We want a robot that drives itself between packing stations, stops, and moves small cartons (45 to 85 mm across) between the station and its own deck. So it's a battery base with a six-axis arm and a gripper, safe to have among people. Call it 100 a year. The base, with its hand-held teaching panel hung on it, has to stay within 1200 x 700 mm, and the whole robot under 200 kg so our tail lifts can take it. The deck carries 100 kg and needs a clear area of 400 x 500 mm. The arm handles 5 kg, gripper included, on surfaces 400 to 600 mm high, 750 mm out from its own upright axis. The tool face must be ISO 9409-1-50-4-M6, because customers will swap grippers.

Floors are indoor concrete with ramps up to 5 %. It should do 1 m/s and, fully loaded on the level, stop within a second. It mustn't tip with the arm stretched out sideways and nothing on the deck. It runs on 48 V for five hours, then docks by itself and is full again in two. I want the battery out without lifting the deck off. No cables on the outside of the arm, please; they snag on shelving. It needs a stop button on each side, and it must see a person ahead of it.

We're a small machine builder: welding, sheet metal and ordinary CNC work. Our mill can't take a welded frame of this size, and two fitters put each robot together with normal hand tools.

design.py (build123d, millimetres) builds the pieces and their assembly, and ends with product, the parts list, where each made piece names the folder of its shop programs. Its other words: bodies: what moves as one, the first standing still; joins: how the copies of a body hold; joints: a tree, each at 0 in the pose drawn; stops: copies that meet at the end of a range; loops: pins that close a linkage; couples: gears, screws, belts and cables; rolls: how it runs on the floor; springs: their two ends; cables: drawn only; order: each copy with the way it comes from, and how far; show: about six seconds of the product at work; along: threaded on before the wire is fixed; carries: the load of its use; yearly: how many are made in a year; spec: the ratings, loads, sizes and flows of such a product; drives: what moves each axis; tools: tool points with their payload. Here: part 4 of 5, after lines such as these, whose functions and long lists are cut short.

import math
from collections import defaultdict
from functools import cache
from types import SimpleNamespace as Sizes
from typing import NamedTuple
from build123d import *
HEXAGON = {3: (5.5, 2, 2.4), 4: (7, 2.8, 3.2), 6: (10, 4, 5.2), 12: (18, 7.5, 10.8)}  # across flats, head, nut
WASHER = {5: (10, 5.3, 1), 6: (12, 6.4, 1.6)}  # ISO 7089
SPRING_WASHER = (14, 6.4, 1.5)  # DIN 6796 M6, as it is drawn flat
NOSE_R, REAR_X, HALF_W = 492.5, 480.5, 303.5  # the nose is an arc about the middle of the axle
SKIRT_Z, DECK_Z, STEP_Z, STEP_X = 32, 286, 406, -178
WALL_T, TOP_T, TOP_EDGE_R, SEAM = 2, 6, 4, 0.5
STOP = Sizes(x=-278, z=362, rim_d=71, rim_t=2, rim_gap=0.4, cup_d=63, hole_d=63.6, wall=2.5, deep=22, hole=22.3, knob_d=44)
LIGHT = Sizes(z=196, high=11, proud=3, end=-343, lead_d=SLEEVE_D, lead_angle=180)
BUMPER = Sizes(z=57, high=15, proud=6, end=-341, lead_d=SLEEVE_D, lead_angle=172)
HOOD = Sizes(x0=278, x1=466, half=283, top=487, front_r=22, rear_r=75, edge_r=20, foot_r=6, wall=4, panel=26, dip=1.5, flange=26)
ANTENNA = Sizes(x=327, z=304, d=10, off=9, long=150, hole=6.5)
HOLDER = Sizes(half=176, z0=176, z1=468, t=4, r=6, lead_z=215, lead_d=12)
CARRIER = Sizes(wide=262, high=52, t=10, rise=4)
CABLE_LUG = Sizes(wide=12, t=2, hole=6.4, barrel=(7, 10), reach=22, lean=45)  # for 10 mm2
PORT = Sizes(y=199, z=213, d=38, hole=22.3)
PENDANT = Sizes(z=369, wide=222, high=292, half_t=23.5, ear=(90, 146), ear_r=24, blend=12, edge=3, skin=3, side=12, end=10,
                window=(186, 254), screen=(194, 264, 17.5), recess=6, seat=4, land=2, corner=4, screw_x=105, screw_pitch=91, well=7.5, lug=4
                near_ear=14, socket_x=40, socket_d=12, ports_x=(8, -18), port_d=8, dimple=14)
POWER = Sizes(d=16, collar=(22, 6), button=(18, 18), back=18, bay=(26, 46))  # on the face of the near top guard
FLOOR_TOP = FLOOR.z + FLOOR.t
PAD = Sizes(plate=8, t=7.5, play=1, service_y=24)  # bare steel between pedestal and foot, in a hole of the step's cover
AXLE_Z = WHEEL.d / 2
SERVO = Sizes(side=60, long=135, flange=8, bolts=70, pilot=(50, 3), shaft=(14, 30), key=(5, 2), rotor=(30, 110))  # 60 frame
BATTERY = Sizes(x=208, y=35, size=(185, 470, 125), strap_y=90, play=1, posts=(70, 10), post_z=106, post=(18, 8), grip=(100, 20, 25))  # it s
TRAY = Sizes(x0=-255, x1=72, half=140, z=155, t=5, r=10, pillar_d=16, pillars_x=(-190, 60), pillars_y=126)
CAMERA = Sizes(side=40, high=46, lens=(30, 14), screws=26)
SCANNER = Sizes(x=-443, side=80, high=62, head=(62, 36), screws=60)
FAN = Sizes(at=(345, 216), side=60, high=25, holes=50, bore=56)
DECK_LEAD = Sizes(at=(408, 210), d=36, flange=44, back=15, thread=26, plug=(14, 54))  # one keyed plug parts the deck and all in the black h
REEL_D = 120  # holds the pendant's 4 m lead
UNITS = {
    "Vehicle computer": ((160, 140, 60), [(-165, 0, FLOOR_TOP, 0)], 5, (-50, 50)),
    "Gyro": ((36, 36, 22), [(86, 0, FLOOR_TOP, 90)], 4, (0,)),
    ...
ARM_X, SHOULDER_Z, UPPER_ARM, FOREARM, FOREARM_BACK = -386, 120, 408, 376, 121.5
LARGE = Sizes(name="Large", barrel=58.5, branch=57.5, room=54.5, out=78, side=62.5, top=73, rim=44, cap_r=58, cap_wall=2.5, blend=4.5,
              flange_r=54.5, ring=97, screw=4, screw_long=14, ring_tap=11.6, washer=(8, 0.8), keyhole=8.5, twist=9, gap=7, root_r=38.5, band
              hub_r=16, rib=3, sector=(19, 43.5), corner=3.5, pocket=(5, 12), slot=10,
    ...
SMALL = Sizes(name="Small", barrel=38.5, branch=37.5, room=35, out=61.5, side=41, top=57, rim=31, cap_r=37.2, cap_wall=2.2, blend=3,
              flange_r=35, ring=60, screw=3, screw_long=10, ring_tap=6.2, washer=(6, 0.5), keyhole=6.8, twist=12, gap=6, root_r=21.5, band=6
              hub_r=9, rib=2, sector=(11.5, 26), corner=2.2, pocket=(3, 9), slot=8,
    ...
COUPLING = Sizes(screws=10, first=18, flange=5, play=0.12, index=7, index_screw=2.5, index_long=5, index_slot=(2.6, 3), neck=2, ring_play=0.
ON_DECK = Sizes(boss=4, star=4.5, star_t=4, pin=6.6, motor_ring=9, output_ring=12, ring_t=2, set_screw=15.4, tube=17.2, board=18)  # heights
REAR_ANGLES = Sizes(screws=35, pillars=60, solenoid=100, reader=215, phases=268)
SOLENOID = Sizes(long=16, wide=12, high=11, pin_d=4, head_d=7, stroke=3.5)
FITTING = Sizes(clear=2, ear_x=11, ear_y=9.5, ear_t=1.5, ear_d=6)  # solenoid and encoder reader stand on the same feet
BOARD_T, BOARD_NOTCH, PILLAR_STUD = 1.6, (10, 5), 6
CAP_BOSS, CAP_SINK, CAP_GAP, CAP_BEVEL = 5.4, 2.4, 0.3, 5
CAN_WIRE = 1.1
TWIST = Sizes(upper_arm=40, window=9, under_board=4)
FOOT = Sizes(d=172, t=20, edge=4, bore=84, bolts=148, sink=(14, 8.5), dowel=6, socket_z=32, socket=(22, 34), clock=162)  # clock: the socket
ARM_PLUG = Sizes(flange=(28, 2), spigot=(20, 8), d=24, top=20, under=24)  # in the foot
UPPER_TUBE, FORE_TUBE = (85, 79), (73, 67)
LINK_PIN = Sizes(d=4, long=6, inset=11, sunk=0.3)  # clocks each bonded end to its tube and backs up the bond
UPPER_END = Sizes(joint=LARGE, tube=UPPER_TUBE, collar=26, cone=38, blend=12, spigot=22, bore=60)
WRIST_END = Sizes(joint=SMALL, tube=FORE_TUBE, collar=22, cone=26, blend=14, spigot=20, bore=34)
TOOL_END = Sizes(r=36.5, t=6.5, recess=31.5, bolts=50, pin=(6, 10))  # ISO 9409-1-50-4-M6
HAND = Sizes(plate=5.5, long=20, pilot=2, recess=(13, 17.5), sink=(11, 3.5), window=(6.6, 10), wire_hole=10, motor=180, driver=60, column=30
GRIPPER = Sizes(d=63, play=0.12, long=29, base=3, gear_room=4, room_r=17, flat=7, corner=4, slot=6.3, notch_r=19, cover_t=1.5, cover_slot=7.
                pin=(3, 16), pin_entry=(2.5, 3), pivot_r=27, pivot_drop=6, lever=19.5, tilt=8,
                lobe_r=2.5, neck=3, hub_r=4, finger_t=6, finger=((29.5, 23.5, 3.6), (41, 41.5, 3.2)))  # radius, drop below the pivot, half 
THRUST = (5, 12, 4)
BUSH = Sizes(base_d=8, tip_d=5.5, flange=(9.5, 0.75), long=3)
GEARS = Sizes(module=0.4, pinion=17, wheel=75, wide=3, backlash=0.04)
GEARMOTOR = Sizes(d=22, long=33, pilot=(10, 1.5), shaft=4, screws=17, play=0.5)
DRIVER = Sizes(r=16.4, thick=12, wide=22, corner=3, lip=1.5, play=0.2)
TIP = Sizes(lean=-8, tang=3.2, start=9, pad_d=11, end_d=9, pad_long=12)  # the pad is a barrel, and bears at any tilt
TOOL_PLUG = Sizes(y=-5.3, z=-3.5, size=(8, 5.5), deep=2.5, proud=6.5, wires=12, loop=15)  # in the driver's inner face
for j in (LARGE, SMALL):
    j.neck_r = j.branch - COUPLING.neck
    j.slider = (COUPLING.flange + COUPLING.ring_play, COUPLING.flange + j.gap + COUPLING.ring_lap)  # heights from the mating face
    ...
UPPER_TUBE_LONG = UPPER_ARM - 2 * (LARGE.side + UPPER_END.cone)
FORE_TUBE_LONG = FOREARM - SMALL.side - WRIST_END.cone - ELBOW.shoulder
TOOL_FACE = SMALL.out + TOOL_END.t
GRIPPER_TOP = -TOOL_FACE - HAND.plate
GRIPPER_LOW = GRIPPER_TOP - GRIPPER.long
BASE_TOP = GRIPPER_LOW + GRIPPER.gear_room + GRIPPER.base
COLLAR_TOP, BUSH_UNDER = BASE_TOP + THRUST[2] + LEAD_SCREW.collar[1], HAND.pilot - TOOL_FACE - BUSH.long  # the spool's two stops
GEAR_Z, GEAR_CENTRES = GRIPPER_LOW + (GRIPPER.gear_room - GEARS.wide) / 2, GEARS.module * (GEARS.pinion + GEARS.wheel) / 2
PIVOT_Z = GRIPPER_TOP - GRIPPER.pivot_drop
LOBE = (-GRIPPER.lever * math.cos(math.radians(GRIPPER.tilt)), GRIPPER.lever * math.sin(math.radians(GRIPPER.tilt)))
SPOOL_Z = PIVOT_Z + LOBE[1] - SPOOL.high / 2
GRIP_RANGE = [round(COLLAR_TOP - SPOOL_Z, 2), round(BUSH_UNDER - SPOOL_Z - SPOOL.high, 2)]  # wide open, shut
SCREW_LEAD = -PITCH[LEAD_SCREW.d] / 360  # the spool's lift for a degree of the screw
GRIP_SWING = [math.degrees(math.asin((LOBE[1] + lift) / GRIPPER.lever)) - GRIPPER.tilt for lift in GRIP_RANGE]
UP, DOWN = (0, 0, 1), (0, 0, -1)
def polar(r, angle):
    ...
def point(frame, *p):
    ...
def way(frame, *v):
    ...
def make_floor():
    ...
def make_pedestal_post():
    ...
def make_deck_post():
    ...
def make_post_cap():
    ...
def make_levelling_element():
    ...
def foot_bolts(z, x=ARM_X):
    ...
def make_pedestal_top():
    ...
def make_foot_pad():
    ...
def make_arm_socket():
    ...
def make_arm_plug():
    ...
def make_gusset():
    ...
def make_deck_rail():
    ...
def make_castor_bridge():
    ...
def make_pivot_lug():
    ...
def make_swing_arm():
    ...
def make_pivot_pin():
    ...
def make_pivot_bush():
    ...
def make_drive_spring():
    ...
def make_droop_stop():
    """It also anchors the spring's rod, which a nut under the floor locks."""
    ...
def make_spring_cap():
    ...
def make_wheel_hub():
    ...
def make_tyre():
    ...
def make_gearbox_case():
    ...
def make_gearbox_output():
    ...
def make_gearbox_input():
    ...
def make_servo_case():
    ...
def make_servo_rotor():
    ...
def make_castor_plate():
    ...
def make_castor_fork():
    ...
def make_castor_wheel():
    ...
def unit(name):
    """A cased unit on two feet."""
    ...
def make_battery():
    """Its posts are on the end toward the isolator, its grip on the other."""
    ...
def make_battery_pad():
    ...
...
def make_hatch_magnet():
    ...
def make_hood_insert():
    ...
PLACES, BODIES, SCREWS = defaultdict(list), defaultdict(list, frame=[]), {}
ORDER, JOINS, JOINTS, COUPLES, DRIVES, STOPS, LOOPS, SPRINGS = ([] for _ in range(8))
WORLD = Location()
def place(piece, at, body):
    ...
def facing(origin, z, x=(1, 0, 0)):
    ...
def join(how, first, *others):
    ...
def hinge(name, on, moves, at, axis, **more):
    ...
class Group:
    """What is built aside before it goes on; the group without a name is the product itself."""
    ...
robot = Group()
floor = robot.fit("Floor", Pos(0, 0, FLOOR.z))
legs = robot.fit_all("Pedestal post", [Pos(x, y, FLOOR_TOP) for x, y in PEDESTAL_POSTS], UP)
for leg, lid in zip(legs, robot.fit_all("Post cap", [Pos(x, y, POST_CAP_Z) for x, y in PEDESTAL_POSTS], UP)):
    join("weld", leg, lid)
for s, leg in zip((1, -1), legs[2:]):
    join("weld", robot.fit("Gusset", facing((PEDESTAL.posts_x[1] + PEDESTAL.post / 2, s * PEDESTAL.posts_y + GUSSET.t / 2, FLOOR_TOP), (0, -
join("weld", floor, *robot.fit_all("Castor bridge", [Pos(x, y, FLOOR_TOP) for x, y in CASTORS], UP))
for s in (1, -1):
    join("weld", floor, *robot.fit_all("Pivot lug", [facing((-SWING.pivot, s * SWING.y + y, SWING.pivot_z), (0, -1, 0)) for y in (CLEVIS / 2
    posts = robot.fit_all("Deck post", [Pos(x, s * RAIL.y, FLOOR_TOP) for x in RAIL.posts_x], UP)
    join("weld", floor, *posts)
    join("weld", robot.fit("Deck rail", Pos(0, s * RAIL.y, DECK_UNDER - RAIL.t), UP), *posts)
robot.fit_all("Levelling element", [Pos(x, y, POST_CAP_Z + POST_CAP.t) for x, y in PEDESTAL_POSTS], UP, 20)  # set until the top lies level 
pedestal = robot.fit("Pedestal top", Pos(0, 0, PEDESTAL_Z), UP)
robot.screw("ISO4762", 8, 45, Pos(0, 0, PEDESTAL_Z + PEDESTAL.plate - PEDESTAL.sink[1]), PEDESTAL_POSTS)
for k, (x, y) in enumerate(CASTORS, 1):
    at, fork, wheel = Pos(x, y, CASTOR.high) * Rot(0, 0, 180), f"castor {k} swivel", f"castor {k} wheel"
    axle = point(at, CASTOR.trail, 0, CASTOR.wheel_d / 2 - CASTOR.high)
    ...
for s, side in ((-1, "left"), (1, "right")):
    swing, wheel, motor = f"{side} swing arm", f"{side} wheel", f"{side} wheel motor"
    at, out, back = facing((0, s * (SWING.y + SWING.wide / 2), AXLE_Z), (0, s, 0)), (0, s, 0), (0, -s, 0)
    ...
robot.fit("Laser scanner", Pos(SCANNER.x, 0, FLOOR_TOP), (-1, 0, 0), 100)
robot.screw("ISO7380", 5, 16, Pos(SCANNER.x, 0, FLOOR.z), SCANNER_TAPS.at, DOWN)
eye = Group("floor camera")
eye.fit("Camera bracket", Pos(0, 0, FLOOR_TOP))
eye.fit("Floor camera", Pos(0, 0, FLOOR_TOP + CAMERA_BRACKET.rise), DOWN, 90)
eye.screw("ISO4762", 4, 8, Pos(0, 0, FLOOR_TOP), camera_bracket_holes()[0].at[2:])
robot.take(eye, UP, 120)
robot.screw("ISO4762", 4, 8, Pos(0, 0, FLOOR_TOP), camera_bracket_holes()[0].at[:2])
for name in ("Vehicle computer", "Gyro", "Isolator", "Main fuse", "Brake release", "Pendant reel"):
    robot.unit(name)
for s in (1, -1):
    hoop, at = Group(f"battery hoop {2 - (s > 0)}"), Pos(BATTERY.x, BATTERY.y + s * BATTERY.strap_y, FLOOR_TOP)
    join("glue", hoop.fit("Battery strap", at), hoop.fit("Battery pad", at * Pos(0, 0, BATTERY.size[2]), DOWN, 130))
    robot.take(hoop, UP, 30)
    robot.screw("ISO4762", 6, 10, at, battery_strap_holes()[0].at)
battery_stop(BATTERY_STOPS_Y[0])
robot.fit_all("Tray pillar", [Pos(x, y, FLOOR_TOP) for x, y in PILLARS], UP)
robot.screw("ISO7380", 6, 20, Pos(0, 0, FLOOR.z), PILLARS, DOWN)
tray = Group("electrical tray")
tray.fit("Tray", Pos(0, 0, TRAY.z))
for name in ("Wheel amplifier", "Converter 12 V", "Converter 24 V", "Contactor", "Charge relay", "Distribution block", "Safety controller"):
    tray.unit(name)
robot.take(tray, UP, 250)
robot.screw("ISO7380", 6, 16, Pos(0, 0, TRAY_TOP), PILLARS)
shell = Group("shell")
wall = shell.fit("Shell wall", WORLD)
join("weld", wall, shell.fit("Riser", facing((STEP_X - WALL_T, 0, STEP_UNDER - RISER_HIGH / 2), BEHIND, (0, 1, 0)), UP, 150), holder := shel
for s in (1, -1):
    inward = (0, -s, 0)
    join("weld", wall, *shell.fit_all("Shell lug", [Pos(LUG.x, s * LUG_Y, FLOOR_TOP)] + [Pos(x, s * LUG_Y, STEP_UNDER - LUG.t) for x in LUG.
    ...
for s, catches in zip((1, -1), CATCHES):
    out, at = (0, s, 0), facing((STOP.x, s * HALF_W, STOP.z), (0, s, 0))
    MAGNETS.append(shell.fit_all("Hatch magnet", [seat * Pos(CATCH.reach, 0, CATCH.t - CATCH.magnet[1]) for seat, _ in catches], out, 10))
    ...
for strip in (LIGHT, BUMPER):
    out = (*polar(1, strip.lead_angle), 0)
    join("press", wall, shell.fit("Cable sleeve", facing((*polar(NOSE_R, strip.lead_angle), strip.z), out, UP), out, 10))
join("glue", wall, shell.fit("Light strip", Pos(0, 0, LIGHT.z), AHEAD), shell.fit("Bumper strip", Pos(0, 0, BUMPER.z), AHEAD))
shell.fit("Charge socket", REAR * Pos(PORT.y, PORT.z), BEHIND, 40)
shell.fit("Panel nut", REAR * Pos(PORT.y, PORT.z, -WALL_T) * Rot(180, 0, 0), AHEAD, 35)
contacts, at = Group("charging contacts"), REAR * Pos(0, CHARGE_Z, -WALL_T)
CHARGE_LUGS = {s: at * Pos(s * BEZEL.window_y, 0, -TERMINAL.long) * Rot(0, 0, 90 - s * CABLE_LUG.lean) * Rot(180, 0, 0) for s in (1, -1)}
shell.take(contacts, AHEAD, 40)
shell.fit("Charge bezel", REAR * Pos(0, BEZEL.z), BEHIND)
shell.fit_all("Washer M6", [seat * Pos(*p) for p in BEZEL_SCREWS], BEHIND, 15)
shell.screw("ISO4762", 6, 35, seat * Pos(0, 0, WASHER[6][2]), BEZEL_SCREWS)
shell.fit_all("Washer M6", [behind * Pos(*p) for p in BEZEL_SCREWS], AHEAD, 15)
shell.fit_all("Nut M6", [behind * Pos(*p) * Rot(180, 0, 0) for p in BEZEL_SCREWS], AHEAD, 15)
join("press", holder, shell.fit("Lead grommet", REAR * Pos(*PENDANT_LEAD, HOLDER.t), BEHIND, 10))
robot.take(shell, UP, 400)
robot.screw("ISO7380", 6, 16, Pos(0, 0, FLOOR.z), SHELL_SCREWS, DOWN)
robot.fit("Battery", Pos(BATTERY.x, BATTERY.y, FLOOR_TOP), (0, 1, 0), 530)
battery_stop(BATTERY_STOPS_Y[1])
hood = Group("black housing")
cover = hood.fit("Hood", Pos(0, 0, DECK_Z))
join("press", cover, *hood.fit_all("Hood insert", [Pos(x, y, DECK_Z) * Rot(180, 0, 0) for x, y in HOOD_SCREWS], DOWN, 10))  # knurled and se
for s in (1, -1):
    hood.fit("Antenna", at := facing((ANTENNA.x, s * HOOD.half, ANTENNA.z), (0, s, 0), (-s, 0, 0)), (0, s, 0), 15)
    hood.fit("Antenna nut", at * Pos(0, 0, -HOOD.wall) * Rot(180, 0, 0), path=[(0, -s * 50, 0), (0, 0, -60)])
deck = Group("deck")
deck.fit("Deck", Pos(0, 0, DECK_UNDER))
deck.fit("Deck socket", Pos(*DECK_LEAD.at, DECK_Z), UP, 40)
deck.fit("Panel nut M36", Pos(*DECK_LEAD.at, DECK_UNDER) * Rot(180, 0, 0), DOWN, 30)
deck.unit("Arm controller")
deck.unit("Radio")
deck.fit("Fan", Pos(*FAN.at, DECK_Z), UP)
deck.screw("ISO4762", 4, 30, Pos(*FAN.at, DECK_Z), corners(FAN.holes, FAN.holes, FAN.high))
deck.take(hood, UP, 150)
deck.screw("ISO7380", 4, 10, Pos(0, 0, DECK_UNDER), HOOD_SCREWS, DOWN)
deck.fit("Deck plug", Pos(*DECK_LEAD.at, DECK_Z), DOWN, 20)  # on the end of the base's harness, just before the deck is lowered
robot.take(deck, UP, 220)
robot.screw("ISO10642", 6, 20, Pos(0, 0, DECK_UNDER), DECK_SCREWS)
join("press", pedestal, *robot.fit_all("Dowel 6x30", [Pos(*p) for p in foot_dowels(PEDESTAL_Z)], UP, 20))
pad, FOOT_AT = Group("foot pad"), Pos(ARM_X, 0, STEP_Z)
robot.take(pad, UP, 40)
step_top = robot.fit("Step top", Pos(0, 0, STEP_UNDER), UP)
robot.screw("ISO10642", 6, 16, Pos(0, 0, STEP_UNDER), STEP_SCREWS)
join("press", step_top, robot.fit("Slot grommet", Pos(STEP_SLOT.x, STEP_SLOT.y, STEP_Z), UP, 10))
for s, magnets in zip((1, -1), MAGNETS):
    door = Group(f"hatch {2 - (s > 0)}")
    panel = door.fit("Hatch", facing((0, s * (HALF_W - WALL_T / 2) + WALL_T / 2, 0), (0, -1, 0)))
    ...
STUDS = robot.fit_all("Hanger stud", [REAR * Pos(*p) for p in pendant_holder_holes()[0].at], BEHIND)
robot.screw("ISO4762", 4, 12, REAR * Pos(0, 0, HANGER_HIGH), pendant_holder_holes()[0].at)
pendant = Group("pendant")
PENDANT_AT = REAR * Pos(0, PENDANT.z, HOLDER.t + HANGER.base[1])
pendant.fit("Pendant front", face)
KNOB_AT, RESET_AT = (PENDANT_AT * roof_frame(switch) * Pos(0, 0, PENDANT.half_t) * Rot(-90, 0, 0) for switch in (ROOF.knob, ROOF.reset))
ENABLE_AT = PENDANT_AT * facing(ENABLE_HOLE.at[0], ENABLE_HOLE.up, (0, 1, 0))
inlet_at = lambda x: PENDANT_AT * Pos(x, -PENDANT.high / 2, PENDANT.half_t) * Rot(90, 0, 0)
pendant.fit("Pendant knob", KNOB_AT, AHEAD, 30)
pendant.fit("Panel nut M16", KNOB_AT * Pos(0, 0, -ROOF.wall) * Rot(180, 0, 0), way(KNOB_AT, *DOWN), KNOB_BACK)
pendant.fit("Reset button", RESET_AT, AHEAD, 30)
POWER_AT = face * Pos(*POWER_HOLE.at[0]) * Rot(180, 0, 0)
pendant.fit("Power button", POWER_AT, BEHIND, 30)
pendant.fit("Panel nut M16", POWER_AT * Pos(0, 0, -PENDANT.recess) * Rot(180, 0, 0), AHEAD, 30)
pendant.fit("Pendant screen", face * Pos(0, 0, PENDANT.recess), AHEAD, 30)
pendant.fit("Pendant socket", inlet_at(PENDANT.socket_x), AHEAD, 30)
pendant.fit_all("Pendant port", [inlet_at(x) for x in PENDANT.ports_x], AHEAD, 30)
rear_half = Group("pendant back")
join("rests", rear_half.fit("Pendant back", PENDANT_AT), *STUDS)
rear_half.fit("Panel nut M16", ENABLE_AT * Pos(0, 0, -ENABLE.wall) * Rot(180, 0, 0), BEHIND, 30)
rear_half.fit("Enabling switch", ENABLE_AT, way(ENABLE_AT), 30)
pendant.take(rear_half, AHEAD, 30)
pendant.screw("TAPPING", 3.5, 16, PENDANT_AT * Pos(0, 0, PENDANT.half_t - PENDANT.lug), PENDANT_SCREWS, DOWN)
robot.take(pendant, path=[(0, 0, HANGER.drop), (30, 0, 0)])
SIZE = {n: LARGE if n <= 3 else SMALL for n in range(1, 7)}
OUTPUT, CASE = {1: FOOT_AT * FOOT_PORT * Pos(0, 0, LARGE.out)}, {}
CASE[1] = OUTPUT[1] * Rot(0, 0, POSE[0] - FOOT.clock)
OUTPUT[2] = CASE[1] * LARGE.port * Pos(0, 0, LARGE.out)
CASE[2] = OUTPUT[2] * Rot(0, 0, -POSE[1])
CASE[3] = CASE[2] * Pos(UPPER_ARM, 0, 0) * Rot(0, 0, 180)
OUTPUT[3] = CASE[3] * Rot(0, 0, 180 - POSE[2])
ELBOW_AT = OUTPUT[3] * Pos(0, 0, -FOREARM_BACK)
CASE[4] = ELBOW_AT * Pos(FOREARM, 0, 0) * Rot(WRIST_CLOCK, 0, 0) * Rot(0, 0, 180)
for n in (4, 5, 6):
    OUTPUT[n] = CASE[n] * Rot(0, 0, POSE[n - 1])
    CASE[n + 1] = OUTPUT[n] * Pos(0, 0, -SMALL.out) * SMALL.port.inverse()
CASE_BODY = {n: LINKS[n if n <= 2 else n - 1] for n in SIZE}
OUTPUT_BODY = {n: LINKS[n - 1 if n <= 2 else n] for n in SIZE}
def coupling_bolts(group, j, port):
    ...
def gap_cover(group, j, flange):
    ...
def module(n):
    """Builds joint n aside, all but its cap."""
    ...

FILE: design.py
def couple(group, j, port, body, neck, has_flange):
    """Twists a group home under the loose screws of the coupling at `port`, indexes it, and tightens it.

    With the slider ring drawn back up the neck, 6 mm (large) or 5.5 mm (small) are open over the washers. A standard open spanner, 4 thick, pulled by a force gauge,
    tightens the ten screws crosswise to j.tighten N m. The ring is then pushed over the gap, and the band is stretched in behind it.
    """
    sign = 1 if has_flange else -1
    robot.take(group, way(port, 0, 0, sign), 20, turn=dict(at=point(port, 0, 0, 0), axis=way(port), angle=-sign * j.twist))
    robot.screw("ISO4762", COUPLING.index_screw, COUPLING.index_long, port, [(*polar(j.branch, COUPLING.index), COUPLING.flange / 2)], (*polar(1, COUPLING.index), 0), body)
    robot.fit(f"{j.name} band", port, body=neck, in_place="opened", before=f"tighten the ten M{j.screw} to {j.tighten:g} N m with the {HEXAGON[j.screw][0]:g} mm open spanner; close the slider ring")


def pin_link(group, tube, at, size, long):
    """The pins go in while the adhesive is wet."""
    out = way(at, -1, 0, 0)
    join("press", tube, *group.fit_all("Dowel 4x6", [at * facing((x + LINK_PIN.sunk + LINK_PIN.long, y, z), (-1, 0, 0), UP) for x, y, z in tube_pin_holes(size, long).at], out, 10))


# ---------------------------------------------------------------- the arm, from the foot outward
robot.fit("Arm plug", FOOT_AT, UP, 15)
robot.fit("Foot", FOOT_AT, UP)
robot.screw("ISO4762", 8, 30, WORLD, foot_bolts(STEP_Z + FOOT.t - FOOT.sink[1]))
robot.fit("Foot socket", facing((ARM_X, LARGE.branch, STEP_Z + FOOT.socket_z), (0, 1, 0)), (0, 1, 0), 20)
coupling_bolts(robot, LARGE, FOOT_AT * FOOT_PORT)
couple(module(1), LARGE, FOOT_AT * FOOT_PORT, "frame", "shoulder", True)
couple(module(2), LARGE, CASE[1] * LARGE.port, "shoulder", "upper arm", True)

link, (low, high) = Group("upper arm link", "upper arm"), (CASE[n] * LARGE.port for n in (2, 3))
tube = link.fit("Upper arm tube", at := low * Pos(0, 0, UPPER_END.cone))
for end in (low, high):
    join("glue", tube, link.fit("Upper arm end", end, way(end, *DOWN), 30))
    gap_cover(link, LARGE, end)
pin_link(link, tube, at, UPPER_TUBE, UPPER_TUBE_LONG)
couple(link, LARGE, low, "upper arm", "upper arm", True)
couple(module(3), LARGE, high, "upper arm", "upper arm", False)

link, end = Group("forearm link", "forearm"), CASE[4] * SMALL.port
tube = link.fit("Forearm tube", at := end * Pos(0, 0, WRIST_END.cone))
join("glue", tube, link.fit("Elbow", ELBOW_AT, way(end), 30), link.fit("Forearm end", end, way(end, *DOWN), 30))
pin_link(link, tube, at, FORE_TUBE, FORE_TUBE_LONG)
gap_cover(link, SMALL, end)
coupling_bolts(link, LARGE, ELBOW_AT * ELBOW_PORT)
couple(link, LARGE, ELBOW_AT * ELBOW_PORT, "forearm", "upper arm", False)
for n in (4, 5, 6):
    couple(module(n), SMALL, CASE[n] * SMALL.port, CASE_BODY[n], CASE_BODY[max(n - 1, 4)], False)

TOOL = OUTPUT[6]
tool_up, tool_down = way(TOOL), way(TOOL, *DOWN)
tool = Group("tool end", "tool")
join("press", tool.fit("Tool end", TOOL), tool.fit("Dowel 6x10", TOOL * Pos(*TOOL_PIN) * Pos(0, 0, -TOOL_END.pin[1] / 2), tool_down, 10))
coupling_bolts(tool, SMALL, TOOL * TOOL_PORT)
couple(tool, SMALL, TOOL * TOOL_PORT, "tool", CASE_BODY[6], False)
for n, j in SIZE.items():  # the caps go on once the wires are connected
    robot.fit(f"{j.name} cap", CASE[n], way(CASE[n]), 50, CASE_BODY[n])
    robot.screw("ISO7380", 3, 8, CASE[n], board_screws(j, j.top - CAP_SINK), body=CASE_BODY[n], travel=120)

# ---------------------------------------------------------------- the gripper: the motor turns the lead screw, the screw lifts the spool, and the spool rocks the fingers shut
level = lambda z: TOOL * Pos(0, 0, z)
cup = Group("gripper housing", "tool")
join("press", cup.fit("Gripper housing", TOOL), tip_bush := cup.fit("Tip bush", level(BUSH_UNDER), tool_down, 25))
robot.take(cup, tool_down, 20)
robot.screw("ISO7380", 6, 8, level(HAND.sink[1] - HAND.plate), TOOL_SCREWS, DOWN, "tool", 40)

hand, at = Group("gripper", "tool"), TOOL * Pos(*MOTOR_AT, BASE_TOP)
block_ = hand.fit("Gripper body", TOOL)
join("press", block_, hand.fit("Base bush", level(BASE_TOP - BUSH.long), tool_down, 10))
hand.step(gearmotor := [place("Gripper motor", at, "tool"), place("Gripper pinion", at, "gripper motor")], tool_up, 35)
hand.screw("ISO4762", 2, 6, TOOL, motor_screws(BASE_TOP - GRIPPER.base), DOWN)
driver = hand.fit("Gripper driver", TOOL * DRIVER_AT, tool_up, 35)
join("glue", block_, driver)
join("press", driver, hand.fit("Tool plug", TOOL * DRIVER_AT * TOOL_SOCKET, path=[way(TOOL * DRIVER_AT, -TOOL_PLUG.deep - 0.2, 0, 0), way(TOOL, 0, 0, 10)]))
hand.step([place("Thrust bearing lower", level(BASE_TOP), "tool"), place("Thrust bearing upper", level(BASE_TOP + THRUST[2] / 2), "lead screw")], tool_up, 30)
spindle = hand.fit("Lead screw", TOOL, tool_up, 35, "lead screw")
wheel = hand.fit("Gripper gear", level(GEAR_Z), tool_down, 10, "lead screw")
join("glue", spindle, wheel)
spool = hand.fit("Finger spool", level(SPOOL_Z), tool_up, 20, "grip")  # it is held while the gear is turned

for k in range(3):
    name, at = f"finger {k + 1}", TOOL * Rot(0, 0, 120 * k) * Location(Plane.XZ.shift_origin((GRIPPER.pivot_r, 0, PIVOT_Z)))
    finger, tip = Group(name, name), at * TIP_AT * Pos(0, -TIP.start - TIP.pad_long / 2) * Rot(90, 0, 0)
    join("glue", finger.fit("Finger", at * Pos(0, 0, -GRIPPER.finger_t / 2)), finger.fit("Finger pad", tip, way(tip), 15))
    hand.take(finger, way(at, 1, 0, 0), 30)
    join("press", block_, hand.fit("Dowel 3x16", at * Pos(0, 0, -GRIPPER.pin[1] / 2), way(at, *DOWN), 30))
    hinge(name, "tool", name, point(at, 0, 0, 0), way(at, *DOWN), range=GRIP_SWING)
    LOOPS.append(dict(between=["grip", name], type="slot", at=point(at, *LOBE, 0), axis=way(at), along=way(at, 1, 0, 0)))
robot.take(hand, tool_down, 30)
robot.fit("Gripper cover", level(GRIPPER_LOW - GRIPPER.cover_t), tool_down, 45, "tool")
robot.screw("ISO7380", 3, 35, TOOL, gripper_screws(GRIPPER_LOW - GRIPPER.cover_t), DOWN, "tool")
JOINTS.append(dict(name="grip", type="slide", on="tool", moves="grip", at=point(TOOL, 0, 0, SPOOL_Z), axis=tool_up, range=GRIP_RANGE))
hinge("lead screw", "tool", "lead screw", point(TOOL, 0, 0, BASE_TOP), tool_up, range=sorted(lift / SCREW_LEAD for lift in GRIP_RANGE))
hinge("gripper motor", "tool", "gripper motor", point(TOOL, *MOTOR_AT, BASE_TOP), tool_up)
STOPS += [dict(joint="grip", at=end, between=[spool, stop]) for end, stop in zip(GRIP_RANGE, (spindle, tip_bush))]
COUPLES += [dict(follows="grip", drive="lead screw", ratio=SCREW_LEAD, between=[spool, spindle]),
            dict(follows="gripper motor", drive="lead screw", ratio=-GEARS.wheel / GEARS.pinion, between=[gearmotor[1], wheel])]
DRIVES.append(dict(joint="lead screw", by=gearmotor, rated=0.22, peak=0.29, speed=1440))

# ================================================================ wiring
CABLES = []
RED, BLACK, GREY, BLUE, WHITE, YELLOW, ORANGE = (f"{c} rubber" for c in ("red", "black", "grey", "blue", "white", "yellow", "orange"))


def cable(d, finish, *path):
    """A cable through corners, which are points on the frame or (body, point); each corner is eased to a radius of 3.3 diameters."""
    path = [(p[0], Vector(p[1])) if isinstance(p[0], str) else ("frame", Vector(p)) for p in path]
    heads = [(b - a).normalized() for (_, a), (_, b) in zip(path, path[1:])]
    marks = [(*path[0], heads[0])]
    for (body, p), came, goes in zip(path[1:], heads, heads[1:]):
        ease = 3.3 * d * math.tan(math.radians(came.get_angle(goes)) / 2)
        marks += [(body, p - came * ease, came), (body, p + goes * ease, goes)] if ease > 0.5 else [(body, p, goes)]
    marks.append((*path[-1], heads[-1]))
    CABLES.append(dict(d=d, finish=finish, through=[[body, [round(v, 2) for v in p], [round(v, 4) for v in head]] for body, p, head in marks]))


def terminal(name, dx=0, dy=0, k=0):
    """A terminal on top of a bought unit."""
    size, places, *_ = UNITS[name]
    return places[k][0] + dx, places[k][1] + dy, places[k][2] + size[2]


def span(d, finish, a, b, z, *between):
    """Up from one terminal, across at height z, and down to the other."""
    cable(d, finish, a, *[(x, y, z) for x, y, *_ in (a, *between, b)], b)


battery = lambda dx, out, z=FLOOR_TOP + BATTERY.post_z: (BATTERY.x + dx, BATTERY.y - BATTERY.size[1] / 2 - out, z)
PLUS, MINUS = BATTERY.posts
block = lambda dx, dy: terminal("Distribution block", dx, dy)
relay = lambda dx, dy: terminal("Safety controller", dx, dy)
computer = lambda dx, dy: (terminal("Vehicle computer")[0] + dx * UNITS["Vehicle computer"][0][0] / 2, dy, FLOOR_TOP + 35)
controller = lambda dx, z: (terminal("Arm controller")[0] + dx, UNITS["Arm controller"][0][0] / 2, DECK_Z + z)


def deck_lead(d, finish, k, before, z, *after):
    """The kth lead of the deck's plug and socket. Its bow lets the deck be lifted far enough to unscrew the plug; behind the socket it rises to z."""
    (x, y), dy, level = DECK_LEAD.at, 9 * (k % 4 - 1.5), DECK_Z - DECK_LEAD.plug[1] + 9 + 11 * (k // 4)
    bow = [(-20 - 5 * dy, 0), (130, 0), (230, 55), (330, 0), (x - math.sqrt(DECK_LEAD.flange ** 2 / 4 - dy ** 2), 0)]
    cable(d, finish, *before, *[(at, y + dy + out, level) for at, out in bow[3 * (before[-1][0] > 0):]])
    from_socket(d, finish, k, z, *after)


def from_socket(d, finish, k, z, *after):
    x, y = (a + b for a, b in zip(DECK_LEAD.at, polar(12 * (k < 8), 45 * k)))
    cable(d, finish, (x, y, DECK_Z + DECK_LEAD.back), (x, y, DECK_Z + z), *after)


def from_computer(dy, z):
    """Out of the computer's front end and up past the tray."""
    return computer(-1, dy), (TRAY.x0 - 22, dy, FLOOR_TOP + 35), (TRAY.x0 - 22, dy, z)


# 48 V
cable(6, RED, battery(PLUS, BATTERY.post[1]), battery(PLUS, 50), terminal("Main fuse", 10))
span(6, RED, terminal("Main fuse", -18), terminal("Isolator", 14), 140)
span(6, RED, terminal("Isolator", -14), block(22, -12), 242, (120, -120), (40, -110))
cable(6, BLACK, battery(MINUS, BATTERY.post[1]), battery(MINUS, 36), battery(MINUS, 36, 250), (120, 112, 250), (*block(22, 12)[:2], 250), block(22, 12))
span(6, RED, block(-22, -12), terminal("Contactor", -14, 0, 0), 262)
span(6, RED, terminal("Contactor", 14, -14, 0), terminal("Contactor", 14, 0, 1), 252)
span(6, RED, terminal("Contactor", -4, 12, 1), block(-8, -12), 254)
span(5, BLACK, block(-22, 12), terminal("Converter 24 V", 10, 40), 228, (-168, 112), (-168, -10))
span(4, BLACK, block(8, -12), terminal("Converter 12 V", -28, 10), 216)
span(6, BLACK, block(-22, 0), terminal("Charge relay", -12, -10), 235)
span(6, RED, block(0, 0), terminal("Charge relay", 0, -10), 235)
for k, s in enumerate((1, -1)):
    swing = f"{'right' if s > 0 else 'left'} swing arm"
    span(6, BLACK, block(22 - 14 * k, 0), terminal("Wheel amplifier", -34, 0, k), 222 + 10 * k)
    for d, finish, dx in ((6, ORANGE, 14), (5, GREY, -14)):  # phases; encoder and brake
        start, y = terminal("Wheel amplifier", 34 * dx / 14, 24 * s, k), s * (TRAY.half + 18)
        cable(d, finish, start, (*start[:2], 222), (dx, y, 222), (dx, y, 170), (swing, (dx, y, AXLE_Z + SERVO.side / 2)))
    lug, bend = (point(CHARGE_LUGS[s], CABLE_LUG.reach + out, 0, CABLE_LUG.barrel[0] / 2) for out in (0, 24))
    start = terminal("Charge relay", 14, 10 * s)
    cable(6, RED if s > 0 else BLACK, start, (*start[:2], 232), (*bend[:2], 232), bend, lug)
start = block(-8, 12)
cable(7, BLACK, start, (*start[:2], 240), (350, 130, 240), (400, 130, PORT.z), (400, PORT.y, PORT.z), (REAR_X - 30, PORT.y, PORT.z))
start = block(8, 12)
deck_lead(7, BLACK, 0, [start, (*start[:2], 230)], 45, controller(48, 45))
deck_lead(8, BLACK, 3, [(ARM_X, 0, STEP_Z - ARM_PLUG.under), (ARM_X, 0, 241), (-342, 40, 241), (-342, 160, 241), (-250, 222, 241)], 110, controller(27, 110))
# 24 V and 12 V
span(4, GREY, terminal("Converter 24 V", -10, 40), relay(-20, -14), 290)
start = terminal("Converter 24 V", -10, -40)
cable(4, GREY, start, (*start[:2], 220), *from_computer(-55, 220)[::-1])
start = terminal("Converter 24 V", -20, 40)
cable(3, GREY, start, (*start[:2], 225), (-420, 0, 225), (-450, 0, LIGHT.z), (-NOSE_R, 0, LIGHT.z))
start = terminal("Converter 24 V", 10, -40)
deck_lead(4, GREY, 7, [start, (*start[:2], 256), (-100, 120, 256)], 62, controller(45, 62))
from_socket(3, GREY, 4, 49, (FAN.at[0] + 25, FAN.at[1], DECK_Z + 49), (FAN.at[0] + 25, FAN.at[1], DECK_Z + FAN.high))
span(4, GREY, terminal("Converter 24 V", 20, -40), terminal("Wheel amplifier", -34, -10, 1), 228)
span(4, GREY, terminal("Wheel amplifier", -34, 22, 1), terminal("Wheel amplifier", -34, -26, 0), 218)
span(3, GREY, terminal("Wheel amplifier", -26, -28, 1), terminal("Brake release"), 210)
start, radio = terminal("Converter 12 V", 28, 10), terminal("Radio", 10)
deck_lead(3, GREY, 1, [start, (*start[:2], 218), (-20, 120, 241)], 159, (*radio[:2], DECK_Z + 159), radio)
# stop circuit
for s in (1, -1):
    start = relay(-10 * s, 14 * s)
    cable(4, YELLOW, start, (*start[:2], 320), (STOP.x + 40, s * 190, 320), (STOP.x, s * 205, STOP.z), (STOP.x, s * (HALF_W - STOP.deep - 46), STOP.z))
    span(3, YELLOW, relay(20, -14 + 6 * s), terminal("Contactor", -16, -16, int(s > 0)), 262 + 2 * s, (-195, 20), (-160, -20))
start = relay(-28, 0)
cable(3, YELLOW, start, (*start[:2], 285), (-330, 55, 285), (-440, 55, 160), *[(*polar(NOSE_R - back, BUMPER.lead_angle), BUMPER.z) for back in (40, 0)])
start = relay(-28, -10)
cable(4, YELLOW, start, (*start[:2], 295), (-350, 20, 295), (-350, 20, 80), (SCANNER.x + SCANNER.side / 2, 20, 80))
start = relay(26, 14)
deck_lead(3, YELLOW, 6, [start, (*start[:2], 263), (-120, 135, 258)], 84, controller(36, 84))
for k in range(2):
    span(3, YELLOW, relay(26, 24 - 20 * k), terminal("Wheel amplifier", -26, 12, k), 263)
start = relay(-22, 24)
cable(3, YELLOW, start, (*start[:2], 268), *from_computer(55, 268)[::-1])
reel = lambda dx, dy, dz=0: tuple(a + b for a, b in zip(terminal("Pendant reel"), (dx, dy, dz)))
end = relay(12, 24)
cable(3, YELLOW, reel(-REEL_D / 2, 0), reel(-82, 0), reel(-82, 0, 100), (-150, end[1], 263), (*end[:2], 263), end)
# data
cable(4, BLUE, computer(-1, -15), (SCANNER.x + SCANNER.side / 2, -15, FLOOR_TOP + 35))
cable(4, BLUE, computer(1, -28), (-70, -28, FLOOR_TOP + 35), (-54, -28, 105), (-24, -28, 105), (-10, -CAMERA.side / 2, 105))
end = terminal("Wheel amplifier", -34, -20, 1)
cable(4, BLUE, *from_computer(-35, 214), (-190, -135, 214), (-80, -135, 214), (*end[:2], 214), end)
span(4, BLUE, terminal("Wheel amplifier", 34, 20, 1), terminal("Wheel amplifier", 34, -20, 0), 214)
start = terminal("Wheel amplifier", 34, 0, 0)
cable(4, BLUE, start, (*start[:2], 226), battery(-30, 24, 226), battery(-30, 24), battery(-30, 0))
span(3, BLUE, terminal("Wheel amplifier", 34, 0, 1), terminal("Gyro"), 208)
cable(3, BLUE, *from_computer(0, 237), (435, 0, 237), (435, 0, CHARGE_Z), (REAR_X - WALL_T - CARRIER.t - 8, 0, CHARGE_Z))
end = terminal("Charge relay", -12, 12)
cable(3, GREY, *from_computer(20, 226), (-170, 20, 226), (*end[:2], 226), end)
deck_lead(4, BLUE, 5, [*from_computer(35, 244), (-260, 20, 244), (-100, 10, 244)], 74, controller(22, 74))
radio = terminal("Radio", -10)
deck_lead(4, BLUE, 2, [*from_computer(-8, 250), (-90, -8, 250)], 152, (*radio[:2], DECK_Z + 152), radio)
half = UNITS["Pendant reel"][0][0] / 2
deck_lead(4, BLUE, 4, [reel(0, half), reel(0, 150), (280, 196, 195)], 96, controller(12, 96))
# the pendant's lead, of which 4 m lie on the reel, and its cores inside the pendant
cable(5, BLACK, reel(math.sqrt((REEL_D / 2) ** 2 - (REEL_D / 2 - 4) ** 2), 0, REEL_D / 2 - 4), point(inlet_at(PENDANT.socket_x), 0, -10, PENDANT.z - PENDANT.high / 2 - HOLDER.lead_z))
inside = lambda x, y, z=4.5: point(PENDANT_AT, x, PENDANT.end + y - PENDANT.high / 2, PENDANT.half_t - z)
for k, (at, back, low) in enumerate(((RESET_AT, RESET_BACK, 4.5), (KNOB_AT, KNOB_BACK, 4.5), (ENABLE_AT, ENABLE_BACK, 0))):
    x = PENDANT.socket_x + 2.2 * k
    cable(2, YELLOW, point(at, 0, low, -back), point(at, 0, low, -back - 12), inside(x, 60), inside(x, 3))
cable(2, BLUE, *[point(POWER_AT, 0, y, 3 - POWER.back) for y in (POWER.d / 2 - 0.5, POWER_HOLE.at[0][1] - PENDANT.screen[1] / 2)])
for x in (PENDANT.socket_x - 3, *PENDANT.ports_x):
    cable(2, BLUE, *[inside(x, y, z) for y, z in ((3, 4), (14, 6), (40, 9), (46, 0))])
for s in (1, -1):
    start, end = terminal("Radio", -28, 10 * s), (ANTENNA.x, s * (HOOD.half - 10), ANTENNA.z)
    cable(2.5, BLACK, start, (*start[:2], 430 if s > 0 else 340), (ANTENNA.x, s * 256, 430 if s > 0 else 340), (ANTENNA.x, s * 256, ANTENNA.z), end)
cable(3, BLACK, (ARM_X, LARGE.branch - 12, STEP_Z + FOOT.socket_z), (ARM_X, PAD.service_y, STEP_Z + FOOT.socket_z), (ARM_X, PAD.service_y, 300), (-310, 8, 200), (-310, 8, FLOOR_TOP + 35), computer(-1, 8))


# ---------------------------------------------------------------- the four wires through the arm
def loop_z(j):
    return j.board_z + BOARD_T + j.loop


def off_board(j, name, y, x):
    """From a terminal's mouth, or up from a plug, to where the wire drops at x."""
    (px, py), top = plug(j, name), j.board_z + BOARD_T
    if name.endswith("power"):
        return [(px + j.phase[1], py + math.copysign(j.phase[1] / 2, y), top + 4), *[(x - 12, y, top + 4)] * (name == "wrist_power"), (x, y, top + 4)]
    return [(px, py + y, top), (px, py + y, loop_z(j)), (x, y, loop_z(j))]


def through_tube(n, kind, y):
    """From the board, down the wire tube, to the output flange. The wrist's thinner pair leaves J3's board behind a fuse."""
    j = SIZE[n]
    case = [*off_board(j, "wrist_power" if (n, kind) == (3, "power") else "tube_" + kind, y, 0), (0, y, j.deck)]
    return [(CASE_BODY[n], point(CASE[n], *p)) for p in case] + [(OUTPUT_BODY[n], point(OUTPUT[n], 0, y, 8 - j.out))]


def half_twist(y, step):
    """A wire's places along, across and out of its row, while the row turns over."""
    return [(k * step, across * y, out * y) for k, (across, out) in enumerate(((1, 0), (1, 1), (-1, 1), (-1, 0)))]


def through_side(n, kind, y, twisted=False):
    """From the board, down through the window, to the middle of the side face."""
    j = SIZE[n]
    x = (j.slot_floor + j.room) / 2
    twist, end = ([(x + out, across, j.board_z - TWIST.under_board - along) for along, across, out in half_twist(y, TWIST.window)], -y) if twisted else ([], y)
    return [(CASE_BODY[n], point(CASE[n], *p)) for p in (*off_board(j, "side_" + kind, y, x), *twist, (x, end, 0), (j.side, end, 0))]


for finish, kind, s in ((RED, "power", 1), (BLACK, "power", -1), (BLUE, "can", 1), (WHITE, "can", -1)):
    for j, runs in ((LARGE, ("foot", 1, 2)), (SMALL, (3, 4, 5, 6))):
        d = j.wire if kind == "power" else CAN_WIRE
        y = s * (j.wire / 2 + 0.05 if kind == "power" else j.wire + CAN_WIRE / 2 + 0.1)
        for run in runs:
            if run == "foot":
                slack = [(ARM_PLUG.d / 2, 0), (24, 0), *[polar(33, -a) for a in (40, 95, 150)]]  # enough to lift the foot and unscrew the plug
                path = [*[point(FOOT_AT, *p, 11 + y) for p in slack], point(FOOT_AT, -22, 4, 30 + y / 2), point(OUTPUT[1], 0, y, -j.out - 13), *through_tube(1, kind, y)[::-1]]
            elif run == 1:
                path = through_side(1, kind, y) + through_tube(2, kind, y)[::-1]
            elif run == 2:
                twist = [(CASE_BODY[2], point(CASE[2] * Pos(UPPER_ARM / 3, 0), *p)) for p in half_twist(y, TWIST.upper_arm)]
                path = through_side(2, kind, y) + twist + through_side(3, kind, y)[::-1]
            elif run == 3:
                path = through_tube(3, kind, y) + [("forearm", point(ELBOW_AT, 0, y, 0))] + through_side(4, kind, y)[::-1]
            elif run == 6:
                t, over = TOOL_PLUG, HAND.pilot - TOOL_FACE + j.wire / 2 + 0.1
                down, low, up = y - t.y, GRIPPER_TOP - t.loop - y, t.y - y  # the loop lets the gripper be lowered far enough to unplug it
                slack = ((0, y, 10 - j.out), (0, y, over), (t.wires, down, over), (t.wires, down, low), (t.wires, up, low), (t.wires, up, GRIPPER_TOP + t.z - t.size[1] / 2))
                path = through_tube(6, kind, y)[:-1] + [("tool", point(TOOL * DRIVER_AT, *p)) for p in slack]
            else:
                path = through_tube(run, kind, y) + through_side(run + 1, kind, y, twisted=True)[::-1]
            cable(d, finish, *path)
under_lever = [Vector(MOTOR_AT) + Vector(polar(GEARMOTOR.d / 2, 40)), polar(13, 100), polar(DRIVER.r, HAND.driver)]
cable(2, ORANGE, *[("tool", point(TOOL, *tuple(p)[:2], BASE_TOP + 2)) for p in under_lever])
for n, j in SIZE.items():
    on = lambda *points: [(CASE_BODY[n], point(CASE[n], *p)) for p in points]
    d, pitch = j.phase
    for k in (-1, 0, 1):
        beside = lambda p: tuple(a + b for a, b in zip(p, polar(0.6 * d, 60 - 120 * k)))
        hole, notch, (px, py) = beside(phase_hole(j)), beside(polar(j.board_r - 2.5, 241)), plug(j, "phases")
        x, y, z, top = px + k * pitch, py + pitch + (5 + k) * d, loop_z(j) + k * d, j.board_z + BOARD_T
        cable(d, ORANGE, *on((*hole, j.stator[2] + j.coil[2]), (*hole, j.deck + 4), (*notch, j.board_z - 4), (*notch, z), (notch[0], y, z), (x, y, top + 4), (x, py + pitch, top + 4)))
    for name, angle, z in (("brake", REAR_ANGLES.solenoid, 8), ("reader", REAR_ANGLES.reader, 5.5)):
        start, notch, end = point(fitting_frame(j, angle), FITTING.ear_x + 1, SOLENOID.wide / 2, z), polar(j.board_r - 2, angle + 20), plug(j, name)
        cable(1.1, GREY, *on(start, (*notch, start[2]), (*notch, loop_z(j)), (*end, loop_z(j)), (*end, j.board_z + BOARD_T)))

if __name__ == "__main__":
    assembly = Compound(children=[
        *[at * piece for piece in [make_floor()] for at in PLACES["Floor"]],  # Floor
        *[at * piece for piece in [make_pedestal_post()] for at in PLACES["Pedestal post"]],  # Pedestal post
        *[at * piece for piece in [make_pedestal_top()] for at in PLACES["Pedestal top"]],  # Pedestal top
        *[at * piece for piece in [make_post_cap()] for at in PLACES["Post cap"]],  # Post cap
        *[at * piece for piece in [make_levelling_element()] for at in PLACES["Levelling element"]],  # Levelling element
        *[at * piece for piece in [screw("ISO4762", 8, 45)] for at in PLACES["Cap screw M8x45"]],  # Cap screw M8x45
        *[at * piece for piece in [make_gusset()] for at in PLACES["Gusset"]],  # Gusset
        *[at * piece for piece in [make_castor_bridge()] for at in PLACES["Castor bridge"]],  # Castor bridge
        *[at * piece for piece in [make_pivot_lug()] for at in PLACES["Pivot lug"]],  # Pivot lug
        *[at * piece for piece in [make_deck_post()] for at in PLACES["Deck post"]],  # Deck post
        *[at * piece for piece in [make_deck_rail()] for at in PLACES["Deck rail"]],  # Deck rail
        *[at * piece for piece in [make_castor_plate()] for at in PLACES["Castor plate"]],  # Castor plate
        *[at * piece for piece in [make_castor_fork()] for at in PLACES["Castor fork"]],  # Castor fork
        *[at * piece for piece in [make_castor_wheel()] for at in PLACES["Castor wheel"]],  # Castor wheel
        *[at * piece for piece in [screw("ISO7380", 6, 10)] for at in PLACES["Button screw M6x10"]],  # Button screw M6x10
        *[at * piece for piece in [make_swing_arm()] for at in PLACES["Swing arm"]],  # Swing arm
        *[at * piece for piece in [make_pivot_bush()] for at in PLACES["Pivot bush"]],  # Pivot bush
        *[at * piece for piece in [make_gearbox_case()] for at in PLACES["Gearbox case"]],  # Gearbox case
        *[at * piece for piece in [make_gearbox_output()] for at in PLACES["Gearbox output"]],  # Gearbox output
        *[at * piece for piece in [make_gearbox_input()] for at in PLACES["Gearbox input"]],  # Gearbox input
        *[at * piece for piece in [screw("ISO4762", 6, 20)] for at in PLACES["Cap screw M6x20"]],  # Cap screw M6x20
        *[at * piece for piece in [make_servo_case()] for at in PLACES["Servo case"]],  # Servo case
        *[at * piece for piece in [make_servo_rotor()] for at in PLACES["Servo rotor"]],  # Servo rotor
        *[at * piece for piece in [screw("ISO4762", 5, 16)] for at in PLACES["Cap screw M5x16"]],  # Cap screw M5x16
        *[at * piece for piece in [make_wheel_hub()] for at in PLACES["Wheel hub"]],  # Wheel hub
        *[at * piece for piece in [make_tyre()] for at in PLACES["Tyre"]],  # Tyre
        *[at * piece for piece in [make_pivot_pin()] for at in PLACES["Pivot pin"]],  # Pivot pin
        *[at * piece for piece in [make_pivot_clip()] for at in PLACES["Pivot clip"]],  # Pivot clip
        *[at * piece for piece in [nut(12)] for at in PLACES["Nut M12"]],  # Nut M12
        *[at * piece for piece in [make_droop_stop()] for at in PLACES["Droop stop"]],  # Droop stop
        *[at * piece for piece in [make_spring_rod()] for at in PLACES["Spring rod"]],  # Spring rod
        *[at * piece for piece in [make_drive_spring()] for at in PLACES["Drive spring"]],  # Drive spring
        *[at * piece for piece in [make_spring_cap()] for at in PLACES["Spring cap"]],  # Spring cap
        *[at * piece for piece in [make_laser_scanner()] for at in PLACES["Laser scanner"]],  # Laser scanner
        *[at * piece for piece in [screw("ISO7380", 5, 16)] for at in PLACES["Button screw M5x16"]],  # Button screw M5x16
        *[at * piece for piece in [make_camera_bracket()] for at in PLACES["Camera bracket"]],  # Camera bracket
        *[at * piece for piece in [make_floor_camera()] for at in PLACES["Floor camera"]],  # Floor camera
        *[at * piece for piece in [screw("ISO4762", 4, 8)] for at in PLACES["Cap screw M4x8"]],  # Cap screw M4x8
        *[at * piece for piece in [unit("Vehicle computer")] for at in PLACES["Vehicle computer"]],  # Vehicle computer
        *[at * piece for piece in [screw("ISO4762", 5, 8)] for at in PLACES["Cap screw M5x8"]],  # Cap screw M5x8
        *[at * piece for piece in [unit("Gyro")] for at in PLACES["Gyro"]],  # Gyro
        *[at * piece for piece in [unit("Isolator")] for at in PLACES["Isolator"]],  # Isolator
        *[at * piece for piece in [unit("Main fuse")] for at in PLACES["Main fuse"]],  # Main fuse
        *[at * piece for piece in [unit("Brake release")] for at in PLACES["Brake release"]],  # Brake release
        *[at * piece for piece in [unit("Pendant reel")] for at in PLACES["Pendant reel"]],  # Pendant reel
        *[at * piece for piece in [make_battery_strap()] for at in PLACES["Battery strap"]],  # Battery strap
        *[at * piece for piece in [make_battery_pad()] for at in PLACES["Battery pad"]],  # Battery pad
        *[at * piece for piece in [screw("ISO4762", 6, 10)] for at in PLACES["Cap screw M6x10"]],  # Cap screw M6x10
        *[at * piece for piece in [make_battery_stop()] for at in PLACES["Battery stop"]],  # Battery stop
        *[at * piece for piece in [make_tray_pillar()] for at in PLACES["Tray pillar"]],  # Tray pillar
        *[at * piece for piece in [screw("ISO7380", 6, 20)] for at in PLACES["Button screw M6x20"]],  # Button screw M6x20
        *[at * piece for piece in [make_tray()] for at in PLACES["Tray"]],  # Tray
        *[at * piece for piece in [unit("Wheel amplifier")] for at in PLACES["Wheel amplifier"]],  # Wheel amplifier
        *[at * piece for piece in [unit("Converter 12 V")] for at in PLACES["Converter 12 V"]],  # Converter 12 V
        *[at * piece for piece in [unit("Converter 24 V")] for at in PLACES["Converter 24 V"]],  # Converter 24 V
        *[at * piece for piece in [unit("Contactor")] for at in PLACES["Contactor"]],  # Contactor
        *[at * piece for piece in [unit("Charge relay")] for at in PLACES["Charge relay"]],  # Charge relay
        *[at * piece for piece in [unit("Distribution block")] for at in PLACES["Distribution block"]],  # Distribution block
        *[at * piece for piece in [unit("Safety controller")] for at in PLACES["Safety controller"]],  # Safety controller
        *[at * piece for piece in [screw("ISO7380", 6, 16)] for at in PLACES["Button screw M6x16"]],  # Button screw M6x16
        *[at * piece for piece in [make_shell_wall()] for at in PLACES["Shell wall"]],  # Shell wall
        *[at * piece for piece in [make_riser()] for at in PLACES["Riser"]],  # Riser
        *[at * piece for piece in [make_pendant_holder()] for at in PLACES["Pendant holder"]],  # Pendant holder
        *[at * piece for piece in [make_shell_lug()] for at in PLACES["Shell lug"]],  # Shell lug
        *[at * piece for piece in [make_hatch_catch()] for at in PLACES["Hatch catch"]],  # Hatch catch
        *[at * piece for piece in [make_stop_bracket()] for at in PLACES["Stop bracket"]],  # Stop bracket
        *[at * piece for piece in [make_hatch_magnet()] for at in PLACES["Hatch magnet"]],  # Hatch magnet
        *[at * piece for piece in [make_stop_cup()] for at in PLACES["Stop cup"]],  # Stop cup
        *[at * piece for piece in [make_stop_button()] for at in PLACES["Stop button"]],  # Stop button
        *[at * piece for piece in [panel_nut(22, 27, 5)] for at in PLACES["Panel nut"]],  # Panel nut
        *[at * piece for piece in [make_cable_sleeve()] for at in PLACES["Cable sleeve"]],  # Cable sleeve
        *[at * piece for piece in [make_light_strip()] for at in PLACES["Light strip"]],  # Light strip
        *[at * piece for piece in [make_bumper_strip()] for at in PLACES["Bumper strip"]],  # Bumper strip
        *[at * piece for piece in [make_charge_socket()] for at in PLACES["Charge socket"]],  # Charge socket
        *[at * piece for piece in [make_contact_carrier()] for at in PLACES["Contact carrier"]],  # Contact carrier
        *[at * piece for piece in [make_charge_contact()] for at in PLACES["Charge contact"]],  # Charge contact
        *[at * piece for piece in [washer(*WASHER[5])] for at in PLACES["Washer M5"]],  # Washer M5
        *[at * piece for piece in [make_cable_lug()] for at in PLACES["Cable lug"]],  # Cable lug
        *[at * piece for piece in [washer(*SPRING_WASHER)] for at in PLACES["Spring washer M6"]],  # Spring washer M6
        *[at * piece for piece in [screw("ISO4762", 6, 12)] for at in PLACES["Cap screw M6x12"]],  # Cap screw M6x12
        *[at * piece for piece in [make_docking_sensor()] for at in PLACES["Docking sensor"]],  # Docking sensor
        *[at * piece for piece in [make_charge_bezel()] for at in PLACES["Charge bezel"]],  # Charge bezel
        *[at * piece for piece in [washer(*WASHER[6])] for at in PLACES["Washer M6"]],  # Washer M6
        *[at * piece for piece in [screw("ISO4762", 6, 35)] for at in PLACES["Cap screw M6x35"]],  # Cap screw M6x35
        *[at * piece for piece in [nut(6)] for at in PLACES["Nut M6"]],  # Nut M6
        *[at * piece for piece in [make_lead_grommet()] for at in PLACES["Lead grommet"]],  # Lead grommet
        *[at * piece for piece in [make_battery()] for at in PLACES["Battery"]],  # Battery
        *[at * piece for piece in [make_hood()] for at in PLACES["Hood"]],  # Hood
        *[at * piece for piece in [make_hood_insert()] for at in PLACES["Hood insert"]],  # Hood insert
        *[at * piece for piece in [make_antenna()] for at in PLACES["Antenna"]],  # Antenna
        *[at * piece for piece in [panel_nut(6, 9, 3)] for at in PLACES["Antenna nut"]],  # Antenna nut
        *[at * piece for piece in [make_deck()] for at in PLACES["Deck"]],  # Deck
        *[at * piece for piece in [make_deck_socket()] for at in PLACES["Deck socket"]],  # Deck socket
        *[at * piece for piece in [panel_nut(DECK_LEAD.d, 46, 6)] for at in PLACES["Panel nut M36"]],  # Panel nut M36
        *[at * piece for piece in [unit("Arm controller")] for at in PLACES["Arm controller"]],  # Arm controller
        *[at * piece for piece in [unit("Radio")] for at in PLACES["Radio"]],  # Radio
        *[at * piece for piece in [make_fan()] for at in PLACES["Fan"]],  # Fan
        *[at * piece for piece in [screw("ISO4762", 4, 30)] for at in PLACES["Cap screw M4x30"]],  # Cap screw M4x30
        *[at * piece for piece in [screw("ISO7380", 4, 10)] for at in PLACES["Button screw M4x10"]],  # Button screw M4x10
        *[at * piece for piece in [make_deck_plug()] for at in PLACES["Deck plug"]],  # Deck plug
        *[at * piece for piece in [screw("ISO10642", 6, 20)] for at in PLACES["Countersunk screw M6x20"]],  # Countersunk screw M6x20
        *[at * piece for piece in [pin(6, 30)] for at in PLACES["Dowel 6x30"]],  # Dowel 6x30
        *[at * piece for piece in [make_foot_pad()] for at in PLACES["Foot pad"]],  # Foot pad
        *[at * piece for piece in [make_arm_socket()] for at in PLACES["Arm socket"]],  # Arm socket
        *[at * piece for piece in [make_step_top()] for at in PLACES["Step top"]],  # Step top
        *[at * piece for piece in [screw("ISO10642", 6, 16)] for at in PLACES["Countersunk screw M6x16"]],  # Countersunk screw M6x16
        *[at * piece for piece in [make_slot_grommet()] for at in PLACES["Slot grommet"]],  # Slot grommet
        *[at * piece for piece in [make_hatch()] for at in PLACES["Hatch"]],  # Hatch
        *[at * piece for piece in [make_hatch_ledge()] for at in PLACES["Hatch ledge"]],  # Hatch ledge
        *[at * piece for piece in [make_hanger_stud()] for at in PLACES["Hanger stud"]],  # Hanger stud
        *[at * piece for piece in [screw("ISO4762", 4, 12)] for at in PLACES["Cap screw M4x12"]],  # Cap screw M4x12
        *[at * piece for piece in [make_pendant_front()] for at in PLACES["Pendant front"]],  # Pendant front
        *[at * piece for piece in [make_pendant_knob()] for at in PLACES["Pendant knob"]],  # Pendant knob
        *[at * piece for piece in [panel_nut(16, 19, 4)] for at in PLACES["Panel nut M16"]],  # Panel nut M16
        *[at * piece for piece in [make_reset_button()] for at in PLACES["Reset button"]],  # Reset button
        *[at * piece for piece in [make_power_button()] for at in PLACES["Power button"]],  # Power button
        *[at * piece for piece in [make_pendant_screen()] for at in PLACES["Pendant screen"]],  # Pendant screen
        *[at * piece for piece in [make_pendant_socket()] for at in PLACES["Pendant socket"]],  # Pendant socket
        *[at * piece for piece in [make_pendant_port()] for at in PLACES["Pendant port"]],  # Pendant port
        *[at * piece for piece in [make_pendant_back()] for at in PLACES["Pendant back"]],  # Pendant back
        *[at * piece for piece in [make_enabling_switch()] for at in PLACES["Enabling switch"]],  # Enabling switch
        *[at * piece for piece in [screw("TAPPING", 3.5, 16)] for at in PLACES["Tapping screw 3.5x16"]],  # Tapping screw 3.5x16
        *[at * piece for piece in [make_arm_plug()] for at in PLACES["Arm plug"]],  # Arm plug
        *[at * piece for piece in [make_foot()] for at in PLACES["Foot"]],  # Foot
        *[at * piece for piece in [screw("ISO4762", 8, 30)] for at in PLACES["Cap screw M8x30"]],  # Cap screw M8x30
        *[at * piece for piece in [make_foot_socket()] for at in PLACES["Foot socket"]],  # Foot socket
        *[at * piece for piece in [coupling_screw(LARGE)] for at in PLACES["Hex screw M4x14"]],  # Hex screw M4x14
        *[at * piece for piece in [make_large_housing()] for at in PLACES["Large housing"]],  # Large housing
        *[at * piece for piece in [diamond_pin(*LARGE.dowel)] for at in PLACES["Diamond pin 5x12"]],  # Diamond pin 5x12
        *[at * piece for piece in [pin(*LARGE.dowel)] for at in PLACES["Dowel 5x12"]],  # Dowel 5x12
        *[at * piece for piece in [bearing_inner(LARGE)] for at in PLACES["Large bearing inner"]],  # Large bearing inner
        *[at * piece for piece in [bearing_outer(LARGE)] for at in PLACES["Large bearing outer"]],  # Large bearing outer
        *[at * piece for piece in [flexspline(LARGE)] for at in PLACES["Large flexspline"]],  # Large flexspline
        *[at * piece for piece in [screw("ISO4762", 8, 12)] for at in PLACES["Cap screw M8x12"]],  # Cap screw M8x12
        *[at * piece for piece in [circular_spline(LARGE)] for at in PLACES["Large circular spline"]],  # Large circular spline
        *[at * piece for piece in [make_large_front_flange()] for at in PLACES["Large front flange"]],  # Large front flange
        *[at * piece for piece in [shaft_seal(LARGE)] for at in PLACES["Large shaft seal"]],  # Large shaft seal
        *[at * piece for piece in [ball_outer(LARGE)] for at in PLACES["Large ball outer"]],  # Large ball outer
        *[at * piece for piece in [ball_inner(LARGE)] for at in PLACES["Large ball inner"]],  # Large ball inner
        *[at * piece for piece in [make_large_rotor_shaft()] for at in PLACES["Large rotor shaft"]],  # Large rotor shaft
        *[at * piece for piece in [wave_generator(LARGE)] for at in PLACES["Large wave generator"]],  # Large wave generator
        *[at * piece for piece in [rotor(LARGE)] for at in PLACES["Large rotor"]],  # Large rotor
        *[at * piece for piece in [tube_ball_outer(LARGE)] for at in PLACES["Large tube bearing outer"]],  # Large tube bearing outer
        *[at * piece for piece in [tube_ball_inner(LARGE)] for at in PLACES["Large tube bearing inner"]],  # Large tube bearing inner
        *[at * piece for piece in [screw("ISO4762", 4, 50)] for at in PLACES["Cap screw M4x50"]],  # Cap screw M4x50
        *[at * piece for piece in [stator(LARGE)] for at in PLACES["Large stator"]],  # Large stator
        *[at * piece for piece in [make_large_rear_flange()] for at in PLACES["Large rear flange"]],  # Large rear flange
        *[at * piece for piece in [make_heat_block()] for at in PLACES["Heat block"]],  # Heat block
        *[at * piece for piece in [screw("ISO10642", 3, 12)] for at in PLACES["Countersunk screw M3x12"]],  # Countersunk screw M3x12
        *[at * piece for piece in [make_gap_pad()] for at in PLACES["Gap pad"]],  # Gap pad
        *[at * piece for piece in [screw("ISO4762", 3, 12)] for at in PLACES["Cap screw M3x12"]],  # Cap screw M3x12
        *[at * piece for piece in [tolerance_ring(LARGE)] for at in PLACES["Large tolerance ring"]],  # Large tolerance ring
        *[at * piece for piece in [make_large_brake_star()] for at in PLACES["Large brake star"]],  # Large brake star
        *[at * piece for piece in [motor_ring(LARGE)] for at in PLACES["Large motor encoder ring"]],  # Large motor encoder ring
        *[at * piece for piece in [make_large_slider_ring()] for at in PLACES["Large slider ring"]],  # Large slider ring
        *[at * piece for piece in [make_large_output_flange()] for at in PLACES["Large output flange"]],  # Large output flange
        *[at * piece for piece in [make_large_wire_tube()] for at in PLACES["Large wire tube"]],  # Large wire tube
        *[at * piece for piece in [wire_guard(LARGE)] for at in PLACES["Large wire guard"]],  # Large wire guard
        *[at * piece for piece in [screw("ISO10642", 8, 20)] for at in PLACES["Countersunk screw M8x20"]],  # Countersunk screw M8x20
        *[at * piece for piece in [output_ring(LARGE)] for at in PLACES["Large output encoder ring"]],  # Large output encoder ring
        *[at * piece for piece in [screw("ISO4026", 2.5, 3)] for at in PLACES["Set screw M2.5x3"]],  # Set screw M2.5x3
        *[at * piece for piece in [make_brake_solenoid()] for at in PLACES["Brake solenoid"]],  # Brake solenoid
        *[at * piece for piece in [make_brake_pin()] for at in PLACES["Brake pin"]],  # Brake pin
        *[at * piece for piece in [screw("ISO4762", 3, 6)] for at in PLACES["Cap screw M3x6"]],  # Cap screw M3x6
        *[at * piece for piece in [make_encoder_reader()] for at in PLACES["Encoder reader"]],  # Encoder reader
        *[at * piece for piece in [hex_pillar(ON_DECK.board)] for at in PLACES["Board pillar"]],  # Board pillar
        *[at * piece for piece in [make_large_drive_board()] for at in PLACES["Large drive board"]],  # Large drive board
        *[at * piece for piece in [hex_pillar(LARGE.cap_pillar)] for at in PLACES["Large cap pillar"]],  # Large cap pillar
        *[at * piece for piece in [screw("ISO4762", 2.5, 5)] for at in PLACES["Cap screw M2.5x5"]],  # Cap screw M2.5x5
        *[at * piece for piece in [band(LARGE)] for at in PLACES["Large band"]],  # Large band
        *[at * piece for piece in [make_upper_arm_tube()] for at in PLACES["Upper arm tube"]],  # Upper arm tube
        *[at * piece for piece in [make_upper_arm_end()] for at in PLACES["Upper arm end"]],  # Upper arm end
        *[at * piece for piece in [pin(LINK_PIN.d, LINK_PIN.long)] for at in PLACES["Dowel 4x6"]],  # Dowel 4x6
        *[at * piece for piece in [make_forearm_tube()] for at in PLACES["Forearm tube"]],  # Forearm tube
        *[at * piece for piece in [make_elbow()] for at in PLACES["Elbow"]],  # Elbow
